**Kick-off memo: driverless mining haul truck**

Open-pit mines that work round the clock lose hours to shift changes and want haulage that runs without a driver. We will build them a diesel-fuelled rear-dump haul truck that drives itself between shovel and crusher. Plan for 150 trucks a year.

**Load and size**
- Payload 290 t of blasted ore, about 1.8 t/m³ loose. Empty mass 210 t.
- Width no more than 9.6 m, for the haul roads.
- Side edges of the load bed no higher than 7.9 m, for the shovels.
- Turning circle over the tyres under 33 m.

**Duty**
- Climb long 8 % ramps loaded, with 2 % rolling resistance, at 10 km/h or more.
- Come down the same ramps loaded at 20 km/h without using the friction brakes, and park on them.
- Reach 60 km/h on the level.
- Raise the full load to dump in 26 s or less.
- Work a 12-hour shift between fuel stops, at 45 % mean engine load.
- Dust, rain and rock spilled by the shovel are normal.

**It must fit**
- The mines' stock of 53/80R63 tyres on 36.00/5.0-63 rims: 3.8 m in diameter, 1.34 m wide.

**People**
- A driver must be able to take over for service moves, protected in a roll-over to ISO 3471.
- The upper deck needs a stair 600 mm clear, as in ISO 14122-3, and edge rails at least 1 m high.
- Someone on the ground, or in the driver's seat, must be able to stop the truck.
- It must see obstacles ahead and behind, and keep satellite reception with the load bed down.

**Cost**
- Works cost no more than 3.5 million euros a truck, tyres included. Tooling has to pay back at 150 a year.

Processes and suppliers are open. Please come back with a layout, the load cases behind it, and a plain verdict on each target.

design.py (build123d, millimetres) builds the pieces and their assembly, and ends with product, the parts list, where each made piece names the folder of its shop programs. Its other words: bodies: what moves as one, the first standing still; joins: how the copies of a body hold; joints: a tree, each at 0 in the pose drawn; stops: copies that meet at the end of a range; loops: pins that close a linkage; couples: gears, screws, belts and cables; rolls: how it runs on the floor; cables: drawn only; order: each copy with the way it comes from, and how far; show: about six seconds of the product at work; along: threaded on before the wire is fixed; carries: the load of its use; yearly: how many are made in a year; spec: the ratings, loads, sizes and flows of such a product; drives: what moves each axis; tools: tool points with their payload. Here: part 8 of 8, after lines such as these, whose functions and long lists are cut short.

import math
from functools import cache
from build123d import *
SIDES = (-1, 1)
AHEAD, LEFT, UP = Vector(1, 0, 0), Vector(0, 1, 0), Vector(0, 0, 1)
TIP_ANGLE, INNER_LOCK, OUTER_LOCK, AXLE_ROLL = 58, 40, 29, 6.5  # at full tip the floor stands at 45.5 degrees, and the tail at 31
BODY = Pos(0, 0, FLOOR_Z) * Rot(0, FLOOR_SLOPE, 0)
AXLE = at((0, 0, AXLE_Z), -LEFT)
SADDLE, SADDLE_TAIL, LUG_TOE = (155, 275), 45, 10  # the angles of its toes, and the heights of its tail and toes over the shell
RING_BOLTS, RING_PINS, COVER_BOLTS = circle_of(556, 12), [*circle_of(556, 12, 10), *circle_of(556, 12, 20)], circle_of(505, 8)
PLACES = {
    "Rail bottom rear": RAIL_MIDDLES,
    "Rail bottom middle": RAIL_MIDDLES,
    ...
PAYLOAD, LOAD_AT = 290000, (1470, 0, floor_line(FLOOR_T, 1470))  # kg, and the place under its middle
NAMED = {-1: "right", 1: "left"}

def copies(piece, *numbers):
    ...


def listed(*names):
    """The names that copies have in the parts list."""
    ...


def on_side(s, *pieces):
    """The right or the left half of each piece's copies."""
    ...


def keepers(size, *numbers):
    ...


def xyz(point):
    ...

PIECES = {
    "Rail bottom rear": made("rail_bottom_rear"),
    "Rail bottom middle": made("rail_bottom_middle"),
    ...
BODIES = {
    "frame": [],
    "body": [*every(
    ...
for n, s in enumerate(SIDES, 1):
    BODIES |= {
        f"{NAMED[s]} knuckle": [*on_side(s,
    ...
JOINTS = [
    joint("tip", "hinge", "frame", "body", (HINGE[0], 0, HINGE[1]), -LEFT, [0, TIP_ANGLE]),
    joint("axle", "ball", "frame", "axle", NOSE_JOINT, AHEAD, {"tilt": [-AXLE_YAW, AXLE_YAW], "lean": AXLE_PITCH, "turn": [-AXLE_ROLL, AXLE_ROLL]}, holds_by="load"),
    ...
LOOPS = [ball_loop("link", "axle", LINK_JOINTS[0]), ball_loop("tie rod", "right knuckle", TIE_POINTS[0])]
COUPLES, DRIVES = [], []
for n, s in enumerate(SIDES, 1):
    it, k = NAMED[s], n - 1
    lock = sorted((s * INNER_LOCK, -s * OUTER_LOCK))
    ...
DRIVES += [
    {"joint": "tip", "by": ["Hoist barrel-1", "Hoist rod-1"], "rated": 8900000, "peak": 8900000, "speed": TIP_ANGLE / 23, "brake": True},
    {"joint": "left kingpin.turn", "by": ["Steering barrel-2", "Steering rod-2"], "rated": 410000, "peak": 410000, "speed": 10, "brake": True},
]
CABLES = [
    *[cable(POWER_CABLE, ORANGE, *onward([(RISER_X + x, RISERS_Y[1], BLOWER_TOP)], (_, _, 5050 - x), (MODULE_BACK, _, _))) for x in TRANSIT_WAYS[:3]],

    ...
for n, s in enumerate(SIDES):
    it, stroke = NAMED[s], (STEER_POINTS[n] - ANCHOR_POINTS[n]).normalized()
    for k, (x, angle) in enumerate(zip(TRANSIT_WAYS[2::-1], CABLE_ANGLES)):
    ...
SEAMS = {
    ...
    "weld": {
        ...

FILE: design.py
        "Stair stringer": {"Stair tread": "1-1 1-2 1-3 1-4 1-5 1-6 1-7 1-8 1-9 1-10 1-11 1-12 2-1 2-2 2-3 2-4 2-5 2-6 2-7 2-8 2-9 2-10 2-11 2-12",
            "Baluster": "2-1 2-2 2-3 2-4 2-5", "Number board": "2-1"},
        "Stair post": {"Stair rail": "1-1"},
        "Stair rail": {"Baluster": "1-1 1-2 1-3 1-4 1-5"},
        "Baluster": {"Knee rail": "2-14 3-14"},
        "Ladder foot": {"Ladder stile": "1-1 1-2"},
        "Ladder stile": {"Ladder rung": "1-1 1-2 1-3 1-4 1-5 1-6 1-7 1-8 1-9 2-1 2-2 2-3 2-4 2-5 2-6 2-7 2-8 2-9"},
        "Short rail": {"Rail socket": "1-1 1-2 2-3 2-4 3-5 3-6", "Knee rail": "1-1 2-2 3-3", "Mast brace": "1-1 2-2"},
        "Long rail": {"Rail socket": "1-7 1-9 2-10 2-12 3-13 3-15 4-16 4-18 5-19 5-21", "Rail post": "1-1 2-2 3-3 4-4 5-5",
            "Knee rail": "1-4 1-5 2-6 2-7 3-8 3-9 4-10 4-11 5-12 5-13", "Right side stay": "1-1", "Left side stay": "3-1"},
        "Rail socket": {"Rail post": "8-1 11-2 14-3 17-4 20-5",
            "Toe board": "1-1 2-1 3-2 4-2 5-3 6-3 7-4 8-4 8-5 9-5 10-6 11-6 11-7 12-7 13-8 14-8 14-9 15-9 16-10 17-10 17-11 18-11 19-12 20-12 20-13 21-13"},
        "Rail post": {"Knee rail": "1-4 1-5 2-6 2-7 3-8 3-9 4-10 4-11 5-12 5-13"},
        "Mast": {"Mast sleeve": "1-1 1-2 1-3 2-4 2-5 2-6", "Mast cap": "1-1 2-2"},
        "Mast sleeve": {"Right side stay": "3-1", "Left side stay": "6-1", "Front stay": "2-1 5-2", "Mast brace": "1-1 4-2"},
        "Mast cap": {"Mast pole": "1-1 2-2"},
        "Mast pole": {"Deck pad": "1-27 2-28"},
        "Cabinet floor": {"Cabinet back": "1-1", "Cabinet right end": "1-1", "Cabinet left end": "1-1", "Cabinet front": "1-1", "Cabinet plenum": "1-1", "Cabinet pad": "1-1 1-2"},
        "Cabinet back": {"Cabinet right end": "1-1", "Cabinet left end": "1-1", "Cabinet roof pad": "1-1 1-2"},
        "Cabinet right end": {"Cabinet front": "1-1", "Cabinet plenum": "1-1"},
        "Cabinet left end": {"Cabinet front": "1-1", "Cabinet plenum": "1-1"},
        "Cabinet front": {"Cabinet roof pad": "1-3 1-4"},
        "Cabinet roof": {"Flue stack": "1-1 1-2 1-3 1-4 1-5 1-6 1-7 1-8", "Cabinet cowl": "1-1"},
        "Grid floor": {"Grid outer side": "1-1", "Grid inner side": "1-1", "Grid end": "1-1 1-2", "Grid pad": "1-1 1-2 1-3 1-4 1-5 1-6"},
        "Grid outer side": {"Trim bar": "1-4 1-5 1-6 1-7 1-8 1-9 1-10 1-11 1-12 1-13 1-14 1-15", "Grid end": "1-1 1-2", "Grid pad": "1-8 1-10"},
        "Grid inner side": {"Grid end": "1-1 1-2", "Grid pad": "1-7 1-9"},
        "Grid end": {"Louvre vane": "1-1 1-2 1-3 1-4 1-5 1-6 1-7 1-8 2-9 2-10 2-11 2-12 2-13 2-14 2-15 2-16", "Grid pad": "1-7 1-8 2-9 2-10"},
        "Grid lid": {"Grid coaming": "1-1 1-2", "Grid socket": "1-1 1-2 1-3 1-4"},
        "Grid socket": {"Grid hoop": "1-1 2-1 3-2 4-2"},
        "Cab floor": {"Cab floor": "1-2", "Cab post": "1-1 1-3 2-2 2-4", "Cab cross beam": "1-1 1-2 2-1 2-2", "Cab pad": "1-3 2-1 2-2 2-4", "Cab inner side": "1-1",
            "Cab outer side": "2-1"},
        "Cab post": {"Cab cross beam": "1-1 1-3 2-1 2-3 3-2 3-4 4-2 4-4", "Cab inner side": "1-1 3-1", "Cab outer side": "2-1 4-1", "Cab end": "1-1 2-1 3-2 4-2",
            "Cab inner frame": "1-1 3-1", "Cab outer frame": "2-1 4-1", "Cab end frame": "1-1 2-1 3-2 4-2"},
        "Cab inner side": {"Cab end": "1-1 1-2", "Cab inner frame": "1-1", "Cab stop pad": "1-1", "Hinge leaf": "1-1"},
        "Cab outer side": {"Cab end": "1-1 1-2", "Cab outer frame": "1-1", "Cab panel": "1-1"},
        "Cab end": {"Cab end frame": "1-1 2-2"},
        "Cab inner frame": {"Cab end frame": "1-1 1-2", "Hinge leaf": "1-1"},
        "Cab outer frame": {"Cab end frame": "1-1 1-2", "Cab panel": "1-1"},
        "Cab roof": {"Cab roof": "1-2"},
        "Cab door": {"Hinge wing": "1-1", "Latch case": "1-1"},
        "Kit box floor": {"Kit box wall": "1-1", "Kit box post": "1-1 1-2"},
    },
    "press": {
        "Hinge ear": {"Hinge bush": "1-1 1-2 2-3 2-4"},
        "Axle top shell": {"Axle transit": "1-1"},
        "Nose eye": {"Nose socket": "1-1"},
        "Rear spindle": {"Rear cone": "1-1 2-3"},
        "Rear brake rotor": {"Rear hub": "1-1 2-2"},
        "Rear cup": {"Rear hub": "1-1 2-1 3-2 4-2"},
        "Ring dowel": dict.fromkeys(("Rear hub", "Ring gear"), " ".join(f"{k + 1}-{k // len(RING_PINS) + 1}" for k in range(2 * len(RING_PINS)))),
        "Sun shaft": {"Motor rotor": "1-1 2-2"},
        "Link eye": {"Link socket": "1-1 2-2"},
        "Front strut rod": {"Front spindle": "1-1 2-2"},
        "Front spindle": {"Front cone": "1-1 2-3"},
        "Front brake rotor": {"Front hub": "1-1 2-2"},
        "Front cup": {"Front hub": "1-1 2-1 3-2 4-2"},
        "Tie eye": {"Tie socket": "1-1 2-2"},
        "Deck way plate": {"Grommet strip": "1-3 1-4"},
        "Cabinet floor": {"Cable transit": "1-1 1-2 1-3"},
        "Cabinet right end": {"Cable transit": "1-4"},
        "Cable transit": {"Grid inner side": "5-1"},
        "Cab inner side": {"Grommet strip": "1-5"},
        "Kit box wall": {"Grommet strip": "1-1 1-2"},
    },
    "glue": {
        "Rest plate": {"Body pad": "1-1 2-2"},
        "Air cleaner": {"Cleaner gasket": "1-1 2-2"},
        "Cabinet front": {"Door gasket": "1-1 1-2 1-3 1-4"},
        "Cabinet plenum": {"Flue gasket": "1-1 1-2 1-3 1-4 1-5 1-6 1-7 1-8"},
        "Flue gasket": {"Phase module": "9-1 10-2 11-3 14-4 15-5 16-6", "Rectifier": "12-1", "Chopper": "13-1"},
        "Cab inner side": {"Door seal": "1-1"},
        "Cab inner frame": {"Door seal": "1-1", "Side glass": "1-2"},
        "Cab outer frame": {"Side glass": "1-3 1-4"},
        "Cab end frame": {"End glass": "1-1 2-2"},
        "Cab door": {"Side glass": "1-1"},
        "Kit box lid": {"Kit box seal": "1-1"},
    },
    "clamp": {
        "Exhaust pipe": {"Exhaust lagging": "1-1 2-2"},
    },
}
JOINS = [
    [*listed(f"{first}-{pair.split('-')[0]}", f"{second}-{pair.split('-')[1]}"), kind]
    for kind, pieces in SEAMS.items() for first, others in pieces.items() for second, pairs in others.items() for pair in pairs.split()
]

# ---- Order of assembly. A move is (way, travel), from the piece's place outward.
OUT, OWN_X, OWN_Y, OWN_Z = 1, 2, 3, 4  # toward a copy's own side of the truck, or along its own axes; negative for the other way
FLOOR, WALL = BODY.z_axis.direction, BODY.x_axis.direction


def way_of(copy, way):
    if isinstance(way, Vector):
        return way
    piece, number = copy.rsplit("-", 1)
    place = Plane(PLACES[piece][int(number) - 1])
    return (LEFT * -1 if copy in on_side(-1, piece) else LEFT, place.x_dir, place.y_dir, place.z_dir)[abs(way) - 1] * math.copysign(1, way)


def together(names, *moves):
    """One step: the parts of a bought unit, or copies that come the same way."""
    path = [[round(v, 3) for v in way_of(names[0], way) * travel] for way, travel in moves]
    if len(moves) == 1:
        return {"put": listed(*names), "from": [round(v, 6) for v in way_of(names[0], moves[0][0])], "travel": moves[0][1]}
    return {"put": listed(*names), **({"path": path} if path else {})}


def put(what, *moves):
    """A piece's copies, some of them or one: a step for each way that they come from."""
    ways = {}
    for copy in what if isinstance(what, list) else copies(what) if what in PLACES else [what]:
        ways.setdefault(tuple(round(v, 3) for way, travel in moves for v in way_of(copy, way)), []).append(copy)
    return [together(names, *moves) for names in ways.values()]


def group(name, steps, *moves):
    return [{"group": name, "steps": steps}, together([f"@{name}"], *moves)]


ORDER = [
    *group("frame", [
        *put("Rail bottom rear-1"), *put("Rail side hump-2", (UP, 1700)), *put("Drop plate-2", (UP, 2600)), *put("Torque tube", (OUT, 2700)), *put("Nose lug-1", (-OUT, 1500)),
        *put("Nose lug-2", (OUT, 1300)), *put("Drop plate-3", (OUT, 800)), *put("Rail side hump-3", (UP, 1800)), *put("Rail bottom rear-2", (UP, 1700)),
        *put("Rail bottom middle", (OUT, 700)), *put("Rail bottom front", (UP, 2400)), *put("Rail side tail", (UP, 1200)), *put(copies("Rail side hump", 1, 4), (UP, 1800)),
        *put("Rail side slope", (UP, 2400)), *put("Rail side collar", (UP, 2400)), *put("Rail side front", (UP, 2400)),
        *put("Rail diaphragm", (UP, 2200)), *put("Collar diaphragm", (UP, 2400)), *put("Rail top rear", (UP, 900)),
        *put("Rail top middle", (AHEAD, 6500)), *put("Rail top front", (UP, 2100)), *put("Rail end", (UP, 900)), *put("Tail tube", (UP, 800)), *put("Lower beam", (UP, 2400)),
        *put("Bumper", (UP, 2400)), *put("Bumper end", (UP, 2400)), *put(copies("Drop plate", 1, 4), (OUT, 1800)), *put("Nose gusset", (-AHEAD, 4100)),
        *put("Torque tube cap", (UP, 2500)), *put("Hoist foot lug", (OUT, 1700)), *put("Hinge lug", (UP, 600)), *put("Strut top lug", (OUT, 2100)),
        *put("Link frame lug", (UP, 1400)), *put("Collar face", (UP, 2700)), *put("Collar inner wrap", (UP, 2000)), *put("Collar outer wrap", (OUT, 1800)),
        *put("Strut pad", (UP, 1500)), *put("Collar beam", (UP, 500)), *put("Upright post", (UP, 2900)), *put("Front beam-1", (UP, 300)), *put("Front beam-2", (UP, 300)),
        *put("Upright inner plate", (UP, 2800)),
        *put("Upright wing", (UP, 2700)), *put("Intake stub", (OUT, 600)), *put("Intake pipe", (UP, 800)),
        *put("Girder stub", (UP, 400)), *put("Cab girder", (UP, 400)), *put("Girder span", (UP, 400)), *put(copies("Girder plate", 2, 4, 5), (UP, 100)),
        *put("Girder plate-1", (-LEFT, 2400)), *put("Girder plate-3", (LEFT, 2400)), *put("Exhaust hanger-2", (OUT, 250), (AHEAD, 5000)),
        *put("Exhaust hanger-1", (-AHEAD, 250), (UP, 1200)), *put("Anchor stub", (-UP, 700)), *put("Anchor plate-1", (OUT, 3600)),
        *put("Anchor plate-2", (OUT, 3600)), *put("Pump plate", (UP, 2300)), *put("Tank arm", (UP, 2500)), *put("Tank plate", (UP, 2600)),
        *put(copies("Contact hanger", 1, 2), (-OUT, 5700)), *put(copies("Contact hanger", 3, 4), (OUT, 2100)), *put("Contact bar", (UP, 3400)), *put("Step stile", (UP, 3800)),
        *put("Step tread", (UP, 3800)), *put(copies("Grab socket", 1, 2, 3, 4), (UP, 2800)),
        *group("right grab hoop", [
            *put("Grab hoop-1"), *put("Grab rail-1", (-UP, 600)),
        ], (UP, 2800)),
        *group("left grab hoop", [
            *put("Grab hoop-2"), *put("Grab rail-2", (-UP, 600)),
        ], (UP, 2800)),
        *put("Radar shelf", (UP, 1100)), *put(copies("Frame pad", 1, *range(3, 9), *range(17, 34)), (UP, 3000)), *put(copies("Frame pad", *range(9, 17)), (-UP, 3400)),
        *put("Frame pad-2", (AHEAD, 300)), *put(keepers("Large", 1, 2, 3), (UP, 3000)), *put(keepers("Middle", 1, 2, 7, 8), (-AHEAD, 4200)),
        *put(keepers("Middle", 6), (UP, 1500)), *put(keepers("Small", 1, 2), (AHEAD, 5000)),
        *group("upper exhaust", [
            *put("Exhaust pipe-1"), {"put": ["Exhaust lagging-1"], "along": "Exhaust pipe-1"},
        ], (-AHEAD, 900), (UP, 900)),
        *group("lower exhaust", [
            *put("Exhaust pipe-2"), {"put": ["Exhaust lagging-2"], "along": "Exhaust pipe-2"},
        ], (-AHEAD, 500), (-LEFT, 2800)),
    ]),
    *put("Body switch", (OWN_Z, 800)), *put("Limit switch", (OWN_Z, 800)), *put("Stop button-1", (OWN_Z, 200)), *put("Hoist valve", (-UP, 1300)),
    *put("Steering valve", (-UP, 1300)), *put("Accumulator", (OWN_Z, 250), (OUT, 2400)), *put("Brake valve", (UP, 2200)),
    *put(copies("Unit bolt", 5, 6, 8, 10, 14, 17, 18), (OWN_Z, 40), (UP, 2800)), *put("Unit bolt-12", (OWN_Z, 250), (-LEFT, 2400)),
    *put("Unit bolt-16", (OWN_Z, 250), (LEFT, 2400)), *put(copies("Unit bolt", 7, 9, 11, 13, 15), (OWN_Z, 40), (-UP, 2200)),
    *put("Pumps", (-AHEAD, 6300)), *put(copies("Pump bolt", 3, 4), (OWN_Z, 65), (UP, 1700)), *put(copies("Pump bolt", 1, 2), (OWN_Z, 65), (-UP, 1900)),
    *group("rear axle", [
        *group("axle box", [
            *put("Axle bottom shell"), *put("Axle rear shell", (UP, 1300)), *put("Axle top shell", (UP, 700)), *put("Axle ring", (UP, 1500)), *put("Nose cheek", (AHEAD, 1700)),
            *put("Nose deck", (AHEAD, 1700)), *put("Nose end", (OUT, 1300)), *put("Nose eye", (OUT, 1100)), *put("Eye gusset", (OUT, 1100)),
            *put("Strut foot lug", (AXLE.x_axis.direction.rotate(AXLE.z_axis, sum(SADDLE) / 2), 1100)),
            *put("Sling lug", (-AHEAD, 800)), *put("Link axle lug", (UP, 600)), *put(keepers("Middle", 3, 4, 5), (UP, 1900)),
        ]),
        *group("right wheel motor", [
            *group("right motor frame", [
                *put("Motor frame flange-1"), *put("Motor frame pilot-1", (UP, 1300)), *put("Motor frame bell-1", (UP, 1300)), *put("Motor frame bell-2", (UP, 1300)),
                *put("Motor frame shoulder-1", (UP, 1500)), *put("Rear spindle-1", (OUT, 200)),
            ]),
            together(["Rear brake housing-1", "Rear brake rotor-1"], (OUT, 1300)),
            *put(copies("Rear brake bolt", *range(1, 31)), (OWN_Z, 1400)),
            together(["Rear cone-1", "Rear cup-1"], (OUT, 1100)),
            *put("Rear hub-1", (OUT, 1000)),
            together(["Rear cone-2", "Rear cup-2"], (OUT, 200)),
            *put("Rear shim-1", (OUT, 100)),
            together(["Motor stator-1", "Motor rotor-1"], (-OUT, 700)),
            *put(copies("Motor bolt", *range(1, 7)), (OWN_Z, 900)), *put("Speed sensor-1", (OWN_Z, 300)), *put("Park disc-1", (-OUT, 100)),
            *put(copies("Park disc bolt", *range(1, 13)), (OWN_Z, 200)), *put("Park caliper-1", (UP, 1000)), *put(copies("Caliper bolt", 1, 2), (OWN_Z, 400)),
            together(["Ring gear-1", "Fixed carrier-1", "Slow planet-1", "Slow planet-2", "Slow planet-3", "Turning carrier-1", "Fast planet-1", "Fast planet-2", "Fast planet-3", "Sun shaft-1"], (OUT, 1600)),
            *put(copies("Carrier bolt", *range(1, 7)), (OWN_Z, 900)), *put(copies("Ring bolt", *range(1, 13)), (OWN_Z, 900)),
            *put(on_side(-1, "Ring dowel"), (OWN_Z, 900)), *put("Gear plug-2", (OWN_Z, 900)),
            *put("Gear cover-1", (UP, 1400)), *put(copies("Cover bolt", *range(1, 9)), (OWN_Z, 300)), *put("Gear plug-1", (OWN_Z, 100)),
        ], (-LEFT, 1000)),
        *put(copies("Motor frame bolt", *range(1, 16), *range(34, 49)), (OWN_Z, 155), (AHEAD, 2900)),
        *put(copies("Motor frame bolt", *range(16, 34)), (OWN_Z, 155), (-AHEAD, 900)),
        *group("left wheel motor", [
            *group("left motor frame", [
                *put("Motor frame flange-2"), *put("Motor frame pilot-2", (UP, 1300)), *put("Motor frame bell-3", (UP, 1300)), *put("Motor frame bell-4", (UP, 1300)),
                *put("Motor frame shoulder-2", (UP, 1500)), *put("Rear spindle-2", (OUT, 200)),
            ]),
            together(["Rear brake housing-2", "Rear brake rotor-2"], (OUT, 1300)),
            *put(copies("Rear brake bolt", *range(31, 61)), (OWN_Z, 1400)),
            together(["Rear cone-3", "Rear cup-3"], (OUT, 1100)),
            *put("Rear hub-2", (OUT, 1000)),
            together(["Rear cone-4", "Rear cup-4"], (OUT, 200)),
            *put("Rear shim-2", (OUT, 100)),
            together(["Motor stator-2", "Motor rotor-2"], (-OUT, 700)),
            *put(copies("Motor bolt", *range(7, 13)), (OWN_Z, 900)), *put("Speed sensor-2", (OWN_Z, 300)), *put("Park disc-2", (-OUT, 100)),
            *put(copies("Park disc bolt", *range(13, 25)), (OWN_Z, 200)), *put("Park caliper-2", (UP, 1000)), *put(copies("Caliper bolt", 3, 4), (OWN_Z, 400)),
            together(["Ring gear-2", "Fixed carrier-2", "Slow planet-4", "Slow planet-5", "Slow planet-6", "Turning carrier-2", "Fast planet-4", "Fast planet-5", "Fast planet-6", "Sun shaft-2"], (OUT, 1600)),
            *put(copies("Carrier bolt", *range(7, 13)), (OWN_Z, 900)), *put(copies("Ring bolt", *range(13, 25)), (OWN_Z, 900)),
            *put(on_side(1, "Ring dowel"), (OWN_Z, 900)), *put("Gear plug-4", (OWN_Z, 900)),
            *put("Gear cover-2", (UP, 1400)), *put(copies("Cover bolt", *range(9, 17)), (OWN_Z, 300)), *put("Gear plug-3", (OWN_Z, 100)),
        ], (LEFT, 1000)),
        *put(copies("Motor frame bolt", *range(49, 64), *range(82, 97)), (OWN_Z, 155), (AHEAD, 2900)),
        *put(copies("Motor frame bolt", *range(64, 82)), (OWN_Z, 155), (-AHEAD, 900)), *put("Axle transit", (OWN_X, 800)), *put("Axle hatch", (-AHEAD, 600)),
        *put("Hatch bolt", (OWN_Z, 600)),
        together(["Nose socket-1", "Nose ball-1"], (OUT, 4100)),
        *put("Nose ring", (OUT, 3900)), *put("Nose screw", (OWN_Z, 4000)),
    ], (-AHEAD, 150), (-UP, 2500)),
    *put("Large pin-1", (OUT, 4100)), *put("Large pin cap-1", (-OUT, 3800)), *put("Large pin bolt-1", (OWN_Z, 3900)),
    *group("lateral link", [
        *group("link weldment", [
            *put("Link bar"), *put("Link eye", (UP, 400)),
        ]),
        together(["Link socket-1", "Link ball-1"], (AHEAD, 200)),
        together(["Link socket-2", "Link ball-2"], (AHEAD, 200)),
    ], (UP, 1600)),
    *put(copies("Middle pin", 5, 6), (-AHEAD, 250), (UP, 1500)), *put(copies("Middle pin cap", 5, 6), (UP, 1500)), *put(copies("Middle pin bolt", 5, 6), (OWN_Z, 11300)),
    together(["Rear strut housing-1", "Rear strut rod-1", "Strut ball-1", "Strut ball-3"], (-AHEAD, 700)),
    together(["Rear strut housing-2", "Rear strut rod-2", "Strut ball-2", "Strut ball-4"], (-AHEAD, 700)),
    *put("Middle pin-1", (OUT, 3300)), *put("Middle pin-2", (-OUT, 3300)), *put("Middle pin-3", (-OUT, 270), (-AHEAD, 500)), *put("Middle pin-4", (OUT, 270), (-AHEAD, 500)),
    *put(copies("Middle pin cap", 1, 2), (-AHEAD, 500)), *put("Middle pin cap-3", (OUT, 3100)), *put("Middle pin cap-4", (-OUT, 3100)),
    *put(copies("Middle pin bolt", 1, 2), (OWN_Z, 55), (-AHEAD, 500)), *put(copies("Middle pin bolt", 3, 4), (OWN_Z, 3100)),
    *group("right front corner", [
        *group("right knuckle", [
            *put("Front spindle-1"), *put("Brake plate-1", (OUT, 1100)),
        ]),
        together(["Front brake housing-1", "Front brake rotor-1"], (OUT, 1000)),
        *put(copies("Front brake bolt", *range(1, 31)), (OWN_Z, 1100)),
        together(["Front cone-1", "Front cup-1"], (OUT, 700)),
        *put("Front hub-1", (OUT, 700)),
        together(["Front cone-2", "Front cup-2"], (OUT, 200)),
        *put("Front shim-1", (OUT, 100)), *put("Bearing retainer-1", (UP, 1100)), *put(copies("Retainer bolt", *range(1, 13)), (OWN_Z, 200)), *put("Hub cap-1", (OUT, 300)),
        *put(copies("Hub cap bolt", *range(1, 9)), (OWN_Z, 300)), *put(copies("Hub plug", 1, 2), (OWN_Z, 300)), *put("Steering arm-2", (OUT, 2000)), *put("Arm spacer-1", (OUT, 1800)),
        *group("right lower arm", [
            *put("Steering arm-1"), *put(keepers("Small", 3, 5), (AHEAD, 1300)),
        ], (AHEAD, 1700)),
        *put(copies("Arm bolt", *range(1, 9)), (OWN_Z, 400)),
        together(["Front strut housing-1", "Front strut rod-1"], (UP, 1500)),
        *put("Rod bolt-1", (OWN_Z, 105), (-AHEAD, 900)), *put("Rod bolt-2", (OWN_Z, 105), (AHEAD, 600)), *put(copies("Rod bolt", 3, 4), (OWN_Z, 105), (-OUT, 300)),
    ], (-LEFT, 2400)),
    *group("left front corner", [
        *group("left knuckle", [
            *put("Front spindle-2"), *put("Brake plate-2", (OUT, 1100)),
        ]),
        together(["Front brake housing-2", "Front brake rotor-2"], (OUT, 1000)),
        *put(copies("Front brake bolt", *range(31, 61)), (OWN_Z, 1100)),
        together(["Front cone-3", "Front cup-3"], (OUT, 700)),
        *put("Front hub-2", (OUT, 700)),
        together(["Front cone-4", "Front cup-4"], (OUT, 200)),
        *put("Front shim-2", (OUT, 100)), *put("Bearing retainer-2", (UP, 1100)), *put(copies("Retainer bolt", *range(13, 25)), (OWN_Z, 200)), *put("Hub cap-2", (OUT, 300)),
        *put(copies("Hub cap bolt", *range(9, 17)), (OWN_Z, 300)), *put(copies("Hub plug", 3, 4), (OWN_Z, 300)), *put("Steering arm-4", (OUT, 2000)), *put("Arm spacer-2", (OUT, 1800)),
        *group("left lower arm", [
            *put("Steering arm-3"), *put(keepers("Small", 4, 6), (AHEAD, 1300)),
        ], (AHEAD, 1700)),
        *put(copies("Arm bolt", *range(9, 17)), (OWN_Z, 400)),
        together(["Front strut housing-2", "Front strut rod-2"], (UP, 1500)),
        *put("Rod bolt-5", (OWN_Z, 105), (AHEAD, 600)), *put("Rod bolt-6", (OWN_Z, 105), (-AHEAD, 900)), *put(copies("Rod bolt", 7, 8), (OWN_Z, 105), (-OUT, 300)),
    ], (LEFT, 2400)),
    *put("Strut bolt", (OWN_Z, 2300)),
    together(["Steering barrel-1", "Steering rod-1", "Steering ball-1", "Steering ball-3"], (-AHEAD, 250), (OUT, 100), (-AHEAD, 650), (-UP, 600)),
    together(["Steering barrel-2", "Steering rod-2", "Steering ball-2", "Steering ball-4"], (-AHEAD, 250), (OUT, 100), (-AHEAD, 650), (-UP, 600)),
    *group("tie rod", [
        *group("tie rod weldment", [
            *put("Tie tube"), *put("Tie plug", (-LEFT, 100)), *put("Tie adjuster", (LEFT, 100)), *put("Tie eye", (UP, 200)),
        ]),
        together(["Tie socket-1", "Tie ball-1"], (UP, 200)),
        together(["Tie socket-2", "Tie ball-2"], (UP, 200)),
    ], (-AHEAD, 250), (-LEFT, 5800)),
    *put("Small pin", (-UP, 600)), *put("Small pin cap-1", (UP, 30), (-LEFT, 150), (AHEAD, 5000)), *put("Small pin cap-2", (UP, 30), (LEFT, 150), (AHEAD, 5000)),
    *put(copies("Small pin cap", 3, 4, 5, 6), (OUT, 5700)),
    *put("Small pin bolt-1", (OWN_Z, 55), (-LEFT, 150), (AHEAD, 5000)), *put("Small pin bolt-2", (OWN_Z, 55), (LEFT, 150), (AHEAD, 5000)),
    *put(copies("Small pin bolt", 3, 4, 5, 6), (OWN_Z, 3300)),
    *group("power module", [
        *group("subframe", [
            *put("Subframe rail right"), *put("Subframe tie-1", (UP, 300)), *put("Subframe rail left", (UP, 300)), *put(copies("Subframe tie", 2, 3, 4), (UP, 300)),
        ]),
        *put("Engine", (UP, 2100)), *put("Alternator", (UP, 2100)), *put("Radiator", (UP, 2400)), *put("Power bolt-1", (OWN_Z, 70), (OUT, 900)),
        *put("Power bolt-2", (OWN_Z, 70), (-OUT, 900)), *put("Power bolt-3", (OWN_Z, 70), (OUT, 900)), *put("Power bolt-4", (OWN_Z, 70), (-OUT, 900)),
        *put("Power bolt-5", (OWN_Z, 70), (OUT, 900)), *put(copies("Power bolt", 6, 7), (OWN_Z, 70), (-OUT, 900)),
        *put(copies("Power bolt", *range(8, 13)), (OWN_Z, 70), (OUT, 1800)),
    ], (UP, 100), (AHEAD, 6500)),
    *put(copies("Subframe bolt", 1, 2, 3, 4), (OWN_Z, 50), (AHEAD, 5200)), *put("Subframe bolt-5", (OWN_Z, 50), (-OUT, 3500)), *put("Subframe bolt-6", (OWN_Z, 50), (OUT, 3500)),
    *put("Subframe bolt-7", (OWN_Z, 50), (-OUT, 3500)), *put("Subframe bolt-8", (OWN_Z, 50), (OUT, 3500)),
    together(["Hoist barrel-1", "Hoist first stage-1", "Hoist second stage-1", "Hoist rod-1"], (UP, 2600)),
    together(["Hoist barrel-2", "Hoist first stage-2", "Hoist second stage-2", "Hoist rod-2"], (UP, 2600)),
    *put("Middle pin-7", (-OUT, 2900)), *put("Middle pin-8", (OUT, 2900)), *put("Middle pin cap-7", (AHEAD, 100), (UP, 2500)),
    *put("Middle pin cap-8", (-AHEAD, 250), (OUT, 2900)), *put(copies("Middle pin bolt", 7, 8), (OWN_Z, 55), (AHEAD, 100), (UP, 2500)),
    *group("fuel tank", [
        *group("fuel tank weldment", [
            *put("Fuel tank lid-1"), *put("Fuel tank side-1", (-OUT, 100)), *put("Fuel tank lid-3", (UP, 1700)), *put("Fuel tank lid-4", (UP, 600)),
            *put("Fuel tank lid-2", (UP, 100)), *put("Fuel tank side-2", (-OUT, 100)), *put("Fuel tank end-2", (AHEAD, 100)), *put("Fuel tank end-1", (-AHEAD, 100)),
            *put("Fuel tank stile", (UP, 2400)), *put("Fuel tank rib", (UP, 1400)), *put(copies("Trim bar", 1, 2, 3), (OUT, 100)), *put(copies("Tank bar", 1, 2), (UP, 1800)),
        ]),
        *put("Tank filler-1", (UP, 200)), *put(copies("Tank cleanout", 1, 2), (AHEAD, 1100)), *put("Fast fill", (-LEFT, 100)), *put(copies("Tank cock", 1, 3), (OWN_Z, 500)),
    ], (-LEFT, 2600)),
    *group("oil tank", [
        *group("oil tank weldment", [
            *put("Oil tank shell"), *put("Oil tank neck", (UP, 1900)), *put("Oil tank lid-1", (OUT, 1100)), *put("Oil tank lid-2", (UP, 100)),
            *put(copies("Tank bar", 3, 4), (UP, 1600)),
        ]),
        *put("Tank filler-2", (UP, 200)), *put(copies("Tank cleanout", 3, 4), (AHEAD, 600)), *put(copies("Tank cock", 2, 4, 5, 6, 7), (OWN_Z, 500)),
    ], (LEFT, 2700)),
    *put(copies("Tank bolt", 1, 2, 3, 7, 8, 9), (OWN_Z, 70), (UP, 2600)), *put(copies("Tank bolt", 4, 5, 6, 10, 11, 12), (OWN_Z, 70), (AHEAD, 250), (UP, 2600)),
    *put("Radar", (OWN_Z, 2800)), *put("Laser scanner", (OWN_Z, 2800)), *put(copies("Unit bolt", *range(19, 31)), (OWN_Z, 2800)),
    *group("hood", [
        *group("hood weldment", [
            *put("Hood side-1"), *put("Lamp panel-1", (UP, 2800)), *put("Grille post-1", (UP, 2800)), *put("Grille bar-1", (UP, 2500)), *put("Grille post-2", (UP, 2800)),
            *put("Lamp panel-2", (UP, 2800)), *put("Hood side-2", (UP, 2800)), *put("Hood flange", (UP, 2600)), *put("Hood foot", (UP, 2800)),
            *put(copies("Grille bar", 2, 3), (UP, 1200)), *put("Grille-1", (UP, 2500)), *put("Grille-2", (UP, 2500)), *put("Lamp pad", (UP, 1400)),
        ]),
        *put("Headlamp", (OWN_Z, 400)),
    ], (UP, 2800)),
    *put("Hood bolt", (OWN_Z, 40), (UP, 2400)),
    *group("sensor hood", [
        *put("Sensor cheek-1"), *put("Sensor floor", (UP, 500)), *put("Sensor cheek-2", (UP, 500)), *put("Sensor mask", (UP, 500)), *put("Sensor visor", (UP, 100)),
        *put("Sensor foot", (OUT, 200)),
    ], (UP, 3000)),
    *put(copies("Foot bolt", 1, 2, 3, 4), (OWN_Z, 2800)), *put("Foot bolt-5", (OWN_Z, 40), (OUT, 2600)), *put("Foot bolt-6", (OWN_Z, 2800)),
    *put("Foot bolt-7", (OWN_Z, 40), (OUT, 2600)), *put("Foot bolt-8", (OWN_Z, 2800)),
    *group("right air cleaner", [
        *put("Air cleaner-1"), *put("Cleaner gasket-1", (-AHEAD, 100)),
    ], (AHEAD, 2700)),
    *group("left air cleaner", [
        *put("Air cleaner-2"), *put("Cleaner gasket-2", (-AHEAD, 100)),
    ], (AHEAD, 2700)),
    *put(copies("Cleaner bolt", 1, 2), (OWN_Z, 2700)),
    *put("Cleaner bolt-3", (OWN_Z, 40), (OUT, 1000)), *put("Cleaner bolt-4", (OWN_Z, 40), (-UP, 2600)), *put(copies("Cleaner bolt", 5, 6), (OWN_Z, 2700)),
    *put(copies("Cleaner bolt", 7, 8), (OWN_Z, 40), (OUT, 1300)), *put("Front flap", (OUT, 1800)), *put("Front flap strip", (OUT, 1800)),
    *put(copies("Front flap bolt", 1, 2), (OWN_Z, 35), (OUT, 1600)), *put(copies("Front flap bolt", 3, 4), (OWN_Z, 10500)), *put("Battery box", (-AHEAD, 30), (UP, 2800)),
    *put("Greaser", (UP, 2800)), *put(copies("Unit bolt", 1, 2, 3, 4), (OWN_Z, 2800)),
    *group("deck", [
        *put("Collar channel-1"), *put("Collar channel-2", (UP, 300)), *put("Short stringer-1", (UP, 300)), *put("Deck beam-3", (UP, 300)), *put("Short stringer-3", (UP, 300)),
        *put("Upright channel-1", (UP, 300)), *put("Upright channel-2", (UP, 300)), *put("Long stringer-1", (UP, 300)), *put("Deck beam-1", (UP, 300)),
        *put(copies("Deck beam", 2, 4), (UP, 300)), *put("Long stringer-5", (UP, 300)), *put("Deck beam-5", (UP, 300)), *put("Deck beam-6", (UP, 300)),
        *put(copies("Long stringer", 2, 3, 4, 6, 7, 8), (UP, 300)), *put("Rear bearer", (UP, 300)), *put("Middle bearer", (LEFT, 2400)),
        *put(copies("Short stringer", 2, 4, 5), (UP, 300)), *put("Front bearer", (UP, 300)), *put("Deck edge", (UP, 300)), *put("Deck lip", (UP, 200)), *put("Deck plate", (UP, 100)),
        *put(copies("Deck access plate", 1, 2), (UP, 100)), *put("Deck access plate-3", (UP, 100)), *put(copies("Deck access plate", 4, 5), (UP, 100)),
        *put("Deck access plate-6", (UP, 100)), *put("Deck way plate", (UP, 100)), *put("Air duct", (UP, 3000)), *put("Hood top", (UP, 1800)), *put("Landing", (UP, 1800)),
        *put(copies("Landing bracket", 1, 2), (-OUT, 5700)), *put(copies("Landing bracket", 3, 4), (OUT, 3700)), *put("Stair stringer-1", (OUT, 5600)),
        *put("Stair foot", (OUT, 5700)), *put("Stair stringer-2", (OUT, 4800)), *put("Stair tread", (OUT, 5400)), *put("Stair post", (UP, 4700)), *put("Stair rail", (UP, 4100)),
        *put("Baluster", (-OWN_Z, 30), (AHEAD, 300)), *put("Knee rail-14", (-OWN_X, 3400)),
        *put(copies("Grab rail", 5, 6, 7), (-OWN_X, 4300)), *put("Number board", (OUT, 4300)), *put("Ladder stile-1", (UP, 4700)), *put("Ladder foot", (OUT, 2300)),
        *put("Ladder stile-2", (UP, 4700)), *put("Ladder rung", (UP, 4400)), *put(copies("Grab socket", 5, 6, 7, 8), (UP, 1700)),
        *group("landing hoop 1", [
            *put("Grab hoop-3"), *put("Grab rail-3", (-UP, 600)),
        ], (UP, 1700)),
        *group("landing hoop 2", [
            *put("Grab hoop-4"), *put("Grab rail-4", (-UP, 600)),
        ], (UP, 1700)),
        *put("Rail socket", (UP, 1700)), *put("Toe board", (UP, 1700)),
        *group("rail 1", [
            *put("Short rail-1"), *put("Knee rail-1", (-UP, 600)),
        ], (UP, 1700)),
        *put("Mast brace-1", (AHEAD, 1100)), *put("Mast sleeve-1", (UP, 900)), *put("Front stay-1", (OWN_Z, 2300)), *put("Mast-1", (-UP, 5800)),
        *group("rail 2", [
            *put("Short rail-2"), *put("Knee rail-2", (-UP, 600)),
        ], (UP, 2900)),
        *put("Mast brace-2", (AHEAD, 1100)), *put("Mast sleeve-4", (UP, 2000)), *put("Front stay-2", (OWN_Z, 3100)), *put("Mast-2", (-UP, 5800)),
        *put(copies("Mast sleeve", 2, 3, 5, 6), (UP, 1100)),
        *group("rail 3", [
            *put("Long rail-1"), *put(copies("Knee rail", 4, 5), (-UP, 600)), *put("Rail post-1", (-UP, 1100)),
        ], (UP, 2900)),
        *put("Right side stay", (UP, 1800)),
        *group("rail 5", [
            *put("Long rail-3"), *put(copies("Knee rail", 8, 9), (-UP, 600)), *put("Rail post-3", (-UP, 1100)),
        ], (UP, 2900)),
        *put("Left side stay", (UP, 1800)), *put("Mast cap", (UP, 100)), *put("Mast pole", (UP, 800)),
        *put(copies("Deck pad", *range(1, 16), 17, *range(19, 26), *range(27, 34)), (UP, 3600)), *put(copies("Deck pad", 16, 18), (UP, 100), (-AHEAD, 5900)),
        *put("Deck pad-26", (UP, 100), (LEFT, 300)), *put("Cab foot", (UP, 3700)),
        *group("rail 4", [
            *put("Long rail-2"), *put(copies("Knee rail", 6, 7), (-UP, 600)), *put("Rail post-2", (-UP, 1100)),
        ], (UP, 3700)),
        *group("rail 6", [
            *put("Long rail-4"), *put(copies("Knee rail", 10, 11), (-UP, 600)), *put("Rail post-4", (-UP, 1100)),
        ], (UP, 3700)),
        *group("rail 7", [
            *put("Short rail-3"), *put("Knee rail-3", (-UP, 600)),
        ], (UP, 3700)),
        *group("rail 8", [
            *put("Long rail-5"), *put(copies("Knee rail", 12, 13), (-UP, 600)), *put("Rail post-5", (-UP, 1100)),
        ], (UP, 3700)),
    ], (UP, 2800)),
    *put("Girder bolt", (OWN_Z, 4000)), *put("Deck bolt", (OWN_Z, 3900)),
    *put(copies("Foot bolt", 9, 10, 11, 12), (OWN_Z, 6600)), *put("Side flap", (-UP, 4000)), *put("Side flap strip", (-UP, 3900)),
    *put("Side flap bolt", (OWN_Z, 35), (-UP, 3900)), *put(copies("Grommet strip", 3, 4), (UP, 3700)),
    *group("control cabinet", [
        *group("cabinet case", [
            *put("Cabinet floor"), *put("Cabinet back", (UP, 1500)), *put("Cabinet right end", (UP, 1500)), *put("Cabinet left end", (UP, 1500)),
            *put("Cabinet front", (UP, 1500)), *put("Cabinet pad", (UP, 1500)), *put("Cabinet plenum", (UP, 1500)), *put("Cabinet roof pad", (UP, 100)),
        ]),
        *put(copies("Flue gasket", *range(1, 9)), (UP, 1500)),
        *put(copies("Cable transit", 1, 2, 3), (UP, 1500)), *put("Cable transit-4", (-OUT, 200)), *put(copies("Phase module", 1, 6), (UP, 20), (-OUT, 100), (UP, 1500)),
        *put(copies("Phase module", 2, 3, 4, 5), (UP, 1500)), *put("Rectifier", (UP, 1500)), *put("Link capacitor", (UP, 1500)), *put("Chopper", (UP, 1500)),
        *put(copies("Module bolt", *range(1, 18)), (OWN_Z, 1500)), *put("Module bolt-18", (OWN_Z, 30), (-AHEAD, 100), (UP, 1500)), *put("Busbar", (UP, 900)),
        *put("Busbar bolt", (OWN_Z, 900)), *put("Drive controller", (OUT, 50), (UP, 1500)), *put("Controller bolt-1", (OWN_Z, 1500)),
        *put("Controller bolt-2", (OWN_Z, 40), (AHEAD, 100), (UP, 1500)), *put(copies("Flue gasket", *range(9, 17)), (UP, 900)),
        *group("cabinet top", [
            *put("Cabinet roof"), *put("Flue stack", (-UP, 100)), *put("Cabinet cowl", (UP, 100)),
        ], (UP, 900)),
        *put("Cabinet roof bolt", (OWN_Z, 300)),
        *put("Door gasket", (AHEAD, 100)), *put("Cabinet door", (AHEAD, 100)), *put("Door bolt", (OWN_Z, 200)),
    ], (UP, 3600)),
    *put("Precleaner", (UP, 2400)), *put("Precleaner bolt", (OWN_Z, 3700)),
    *group("retarding grid", [
        *group("grid case", [
            *put("Grid floor"), *put("Grid outer side", (UP, 900)), *put("Grid inner side", (UP, 900)), *put("Grid end", (UP, 900)), *put("Grid pad", (UP, 900)),
            *put("Louvre vane", (UP, 800)), *put(copies("Trim bar", 4, 6, 8, 14, 15), (-LEFT, 200)),
            *put(copies("Trim bar", 5, 7, 9), (-LEFT, 200)), *put(copies("Trim bar", 10, 12), (-LEFT, 200)), *put(copies("Trim bar", 11, 13), (-LEFT, 200)),
        ]),
        *put("Cable transit-5", (OUT, 200)), *put("Grid resistor", (UP, 900)), *put("Grid blower", (UP, 900)), *put("Grid bolt", (OWN_Z, 900)),
        *group("grid lid", [
            *put("Grid lid"), *put("Grid coaming", (UP, 200)), *put("Grid socket", (UP, 200)), *put("Grid hoop", (UP, 500)),
        ], (UP, 100)),
        *put("Grid lid bolt", (OWN_Z, 500)),
    ], (UP, 3600)),
    *group("cab", [
        *group("cab shell", [
            *put("Cab floor-1"), *put("Cab floor-2", (UP, 100)), *put("Cab post", (UP, 1800)), *put(copies("Cab cross beam", 1, 2), (UP, 1800)),
            *put(copies("Cab cross beam", 3, 4), (UP, 300)), *put("Cab pad", (UP, 1800)), *put("Cab inner side", (UP, 1800)), *put("Cab outer side", (UP, 1800)),
            *put("Cab end", (UP, 1800)), *put("Cab inner frame", (UP, 1000)), *put("Cab outer frame", (UP, 1000)), *put("Cab end frame", (UP, 1000)),
            *put("Cab panel", (UP, 1700)), *put("Cab stop pad", (UP, 1200)),
        ]),
        *put("Door seal", (UP, 1800)),
        *group("cab door", [
            *put("Cab door"),
            together(["Hinge wing-1", "Hinge leaf-1"], (UP, 1600)),
            together(["Latch case-1", "Latch lever-1"], (-AHEAD, 300)),
            *put("Side glass-1", (UP, 800)),
        ], (AHEAD, 30), (-LEFT, 300)),
        *put("Grommet strip-5", (-OUT, 200)), *put("Seat", (UP, 1800)), *put("Console", (UP, 1800)), *put("Cab bolt-1", (OWN_Z, 1800)),
        *put("Cab bolt-2", (OWN_Z, 40), (-AHEAD, 100), (UP, 1700)), *put(copies("Cab bolt", 3, 4), (OWN_Z, 1800)), *put("Stop button-2", (OWN_Z, 200)),
        *put(copies("Side glass", 2, 3, 4), (OUT, 200)), *put("End glass", (OUT, 1900)),
    ], (UP, 3600)),
    *put("House bolt", (OWN_Z, 3600)), *put("Post bolt", (OWN_Z, 3700)),
    *group("cab roof", [
        *put("Cab roof-1"), *put("Cab roof-2", (UP, 100)),
    ], (UP, 2100)),
    *put("Cab roof bolt", (OWN_Z, 2100)),

    *group("driverless kit", [
        *group("kit box", [
            *put("Kit box floor"), *put("Kit box wall", (UP, 300)), *put("Kit box post", (UP, 300)),
        ]),
        *put("Grommet strip-1", (OUT, 100)), *put("Grommet strip-2", (-OUT, 100)), *put("Computer", (UP, 300)), *put("Computer bolt", (OWN_Z, 300)),
        *put("Board spacer", (UP, 300)), *put("Interface board", (UP, 300)), *put("Board screw", (OWN_Z, 300)),
        *group("kit lid", [
            *put("Kit box lid"), *put("Kit box seal", (OUT, 500)),
        ], (UP, 100)),
        *put("Kit lid bolt", (OWN_Z, 100)),
    ], (UP, 3600)),
    *put("Payload display", (UP, 3600)), *put("Mode lamp", (UP, 100), (OUT, 700)), *put("Landing lamp", (OWN_Z, 3800)),
    *put("Camera", (OWN_Z, 3700)), *put("Right mirror", (OWN_Z, 3700)),
    *put("Left mirror", (-LEFT, 100), (UP, 3600)), *put(copies("Unit bolt", *range(31, 38), 39, *range(41, 49)), (OWN_Z, 3600)),
    *put(copies("Unit bolt", 38, 40), (OWN_Z, 40), (AHEAD, 1400)), *put("Antenna", (OWN_Z, 200)),
    together(["Inner rim-1", "Inner tyre-1"], (OUT, 2800)),
    together(["Inner rim-2", "Inner tyre-2"], (OUT, 2800)),
    *put("Inner wheel bolt", (OWN_Z, 1700)),
    together(["Outer rim-1", "Outer tyre-1"], (OUT, 1200)),
    together(["Outer rim-2", "Outer tyre-2"], (OUT, 1200)),
    *put("Outer wheel bolt", (OWN_Z, 1300)),
    together(["Front rim-1", "Front tyre-1"], (OUT, 1800)),
    together(["Front rim-2", "Front tyre-2"], (OUT, 1800)),
    *put("Front wheel bolt", (OWN_Z, 1000)),
    *group("dump body", [
        *group("body weldment", [
            *put("Sill-1"), *put("Middle rib-1", (UP, 500)), *put("Sill-2", (UP, 1700)), *put("Sill cap", (OUT, 400)), *put("Sill diaphragm", (FLOOR, 1600)),
            *put(copies("Middle rib", 2, 3, 4, 5), (UP, 1500)), *put("Floor rib", (UP, 1500)), *put("Floor plate-1", (UP, 700)), *put("Floor plate-2", (UP, 700)), *put("Floor plate-3", (UP, 700)),
            *put("Floor plate-4", (UP, 700)), *put("Floor plate-5", (UP, 700)), *put("Floor plate-6", (OUT, 6900)), *put("Floor plate-7", (OUT, 5500)),
            *put("Floor plate-8", (OUT, 4100)), *put("Floor plate-9", (OUT, 2800)), *put("Floor plate-10", (OUT, 1400)), *put("Tail rib", (UP, 1500)),
            *put("Tail plate-1", (UP, 1100)), *put("Tail plate-2", (UP, 1100)), *put("Tail plate-3", (UP, 1100)), *put("Tail plate-4", (UP, 1100)),
            *put("Tail plate-5", (UP, 1100)), *put("Tail edge plate", (UP, 1100)), *put("Front curve-1", (-OUT, 7300)), *put("Front curve-2", (-OUT, 6000)),
            *put("Front curve-3", (-OUT, 4600)), *put("Front curve-4", (OUT, 3200)), *put("Front curve-5", (OUT, 1900)), *put("Side curve-1", (OUT, 1000)),
            *put("Side curve-2", (OUT, 1000)), *put("Side curve-3", (OUT, 1000)), *put(copies("Side curve", 4, 5), (OUT, 1000)), *put("Side curve-6", (OUT, 1000)),
            *put("Side curve-7", (OUT, 1000)), *put("Side curve-8", (OUT, 1000)), *put("Body corner", (OUT, 1000)), *put("Tail horn right", (OUT, 1000)),
            *put("Tail horn left", (-OUT, 1000)), *put("Strap", (OUT, 1000)), *put("Horn strap", (OUT, 700)), *put("Wall middle plate", (UP, 2600)),
            *put("Wall inner plate", (UP, 2600)), *put("Wall outer plate", (UP, 2600)), *put("Corner cap", (UP, 2100)), *put("Corner plate", (UP, 2100)),
            *put("Lower side rear", (UP, 1900)), *put("Lower side front", (UP, 2300)), *put("Crease bar", (UP, 1600)), *put("Upper side tail", (UP, 1500)),
            *put("Upper side middle", (UP, 1600)), *put("Upper side front", (UP, 1600)), *put("Wing root", (UP, 1200)), *put("Wing tip", (UP, 1000)),
            *put("Top rail-1", (UP, 800)), *put(copies("Top rail", 2, 3), (UP, 800)), *put("Top rail-4", (UP, 800)), *put("End rail", (UP, 1000)),
            *put("Lifting eye", (OUT, 300)), *put("Rail bracket", (OUT, 300)), *put("Knee rib", (WALL, 6600)), *put("Wall rib", (AHEAD, 5200)), *put("Inner haunch", (AHEAD, 4800)),
            *put("Outer haunch", (AHEAD, 4800)), *put("Canopy rib", (UP, 500)), *put("Canopy plate-1", (AHEAD, 4900)), *put("Canopy plate-2", (AHEAD, 4900)),
            *put(copies("Canopy plate", 3, 4), (AHEAD, 4900)), *put("Canopy plate-5", (AHEAD, 3700)), *put(copies("Canopy plate", 6, 7), (AHEAD, 3700)),
            *put("Canopy plate-8", (AHEAD, 2500)), *put(copies("Canopy plate", 9, 10), (AHEAD, 2500)), *put("Canopy plate-11", (AHEAD, 1300)),
            *put("Canopy plate-12", (AHEAD, 1300)), *put("Canopy ear", (UP, 700)), *put("Fascia middle", (UP, 400)), *put("Fascia end", (UP, 1000)), *put("Number panel", (AHEAD, 100)),
            *put("Hinge ear", (OUT, 3700)), *put("Hoist head lug", (-FLOOR, 900)), *put("Rest cheek", (-AHEAD, 6500)), *put("Rest plate", (OUT, 3700)),
            *put("Flap post", (OUT, 2700)), *put("Flap bar", (OUT, 2800)), *put("Fender", (OUT, 1500)), *put(copies("Prop lug", 1, 2), (-AHEAD, 1800)),
            *put(copies("Prop lug", 3, 4), (OUT, 1300)), *put(keepers("Middle", 9, 10), (-AHEAD, 6300)),
        ]),
        *put("Hinge bush-1", (OUT, 3600)), *put(copies("Hinge bush", 2, 3), (-OUT, 100), (-AHEAD, 3500)), *put("Hinge bush-4", (OUT, 3600)), *put("Body pad", (OUT, 3700)),
        *put("Rear flap", (OUT, 2700)), *put("Rear flap strip", (OUT, 2700)), *put("Rear flap bolt", (OWN_Z, 7600)),
    ], (UP, 5500)),
    *put(copies("Large pin", 2, 3), (OUT, 3700)), *put(copies("Large pin cap", 2, 3), (-AHEAD, 3500)), *put(copies("Large pin bolt", 2, 3), (OWN_Z, 55), (-AHEAD, 3400)),
    *put("Middle pin-9", (-OUT, 260), (-AHEAD, 6500)), *put("Middle pin-10", (OUT, 260), (-AHEAD, 6500)), *put(copies("Middle pin cap", 9, 10), (-AHEAD, 6500)),
    *put(copies("Middle pin bolt", 9, 10), (OWN_Z, 55), (-AHEAD, 6400)),
]

product = {
    "name": "Driverless mining haul truck",
    "yearly": 150,
    "pieces": PIECES,
    "bodies": {body: listed(*names) for body, names in BODIES.items()},
    "joins": JOINS,
    "joints": JOINTS,
    "loops": LOOPS,
    "couples": COUPLES,
    "stops": [{"joint": "door", "at": 90, "between": ["Hinge wing-1", "Hinge leaf-1"]}],
    "drives": DRIVES,
    "order": ORDER,
    "cables": CABLES,
    "rolls": {"along": xyz(AHEAD), "wheels": [[f"{NAMED[s]} {wheel} wheel", *on_side(s, *tyres)] for s in SIDES for wheel, tyres in (("front", ["Front tyre"]), ("rear", ["Inner tyre", "Outer tyre"]))]},
    "tools": [{"on": "Floor plate-8", "at": xyz(LOAD_AT), "payload_kg": PAYLOAD}],
    "carries": [{"on": copies("Floor plate"), "newtons": 9.81 * PAYLOAD}],
    "spec": {"grams": 210e6, "size": [15600, 8700, None]},
    "show": [
        {"move": {"left kingpin.turn": 30, "roll": 1500}, "seconds": 1.2},
        {"move": {"left kingpin.turn": -25, "roll": 3000}, "seconds": 1.2},
        {"move": {"left kingpin.turn": 0, "roll": 0}, "seconds": 1.2},
        {"move": {"tip": TIP_ANGLE}, "seconds": 1.8},
        {"move": {"tip": 0}, "seconds": 1.2},
    ],
}
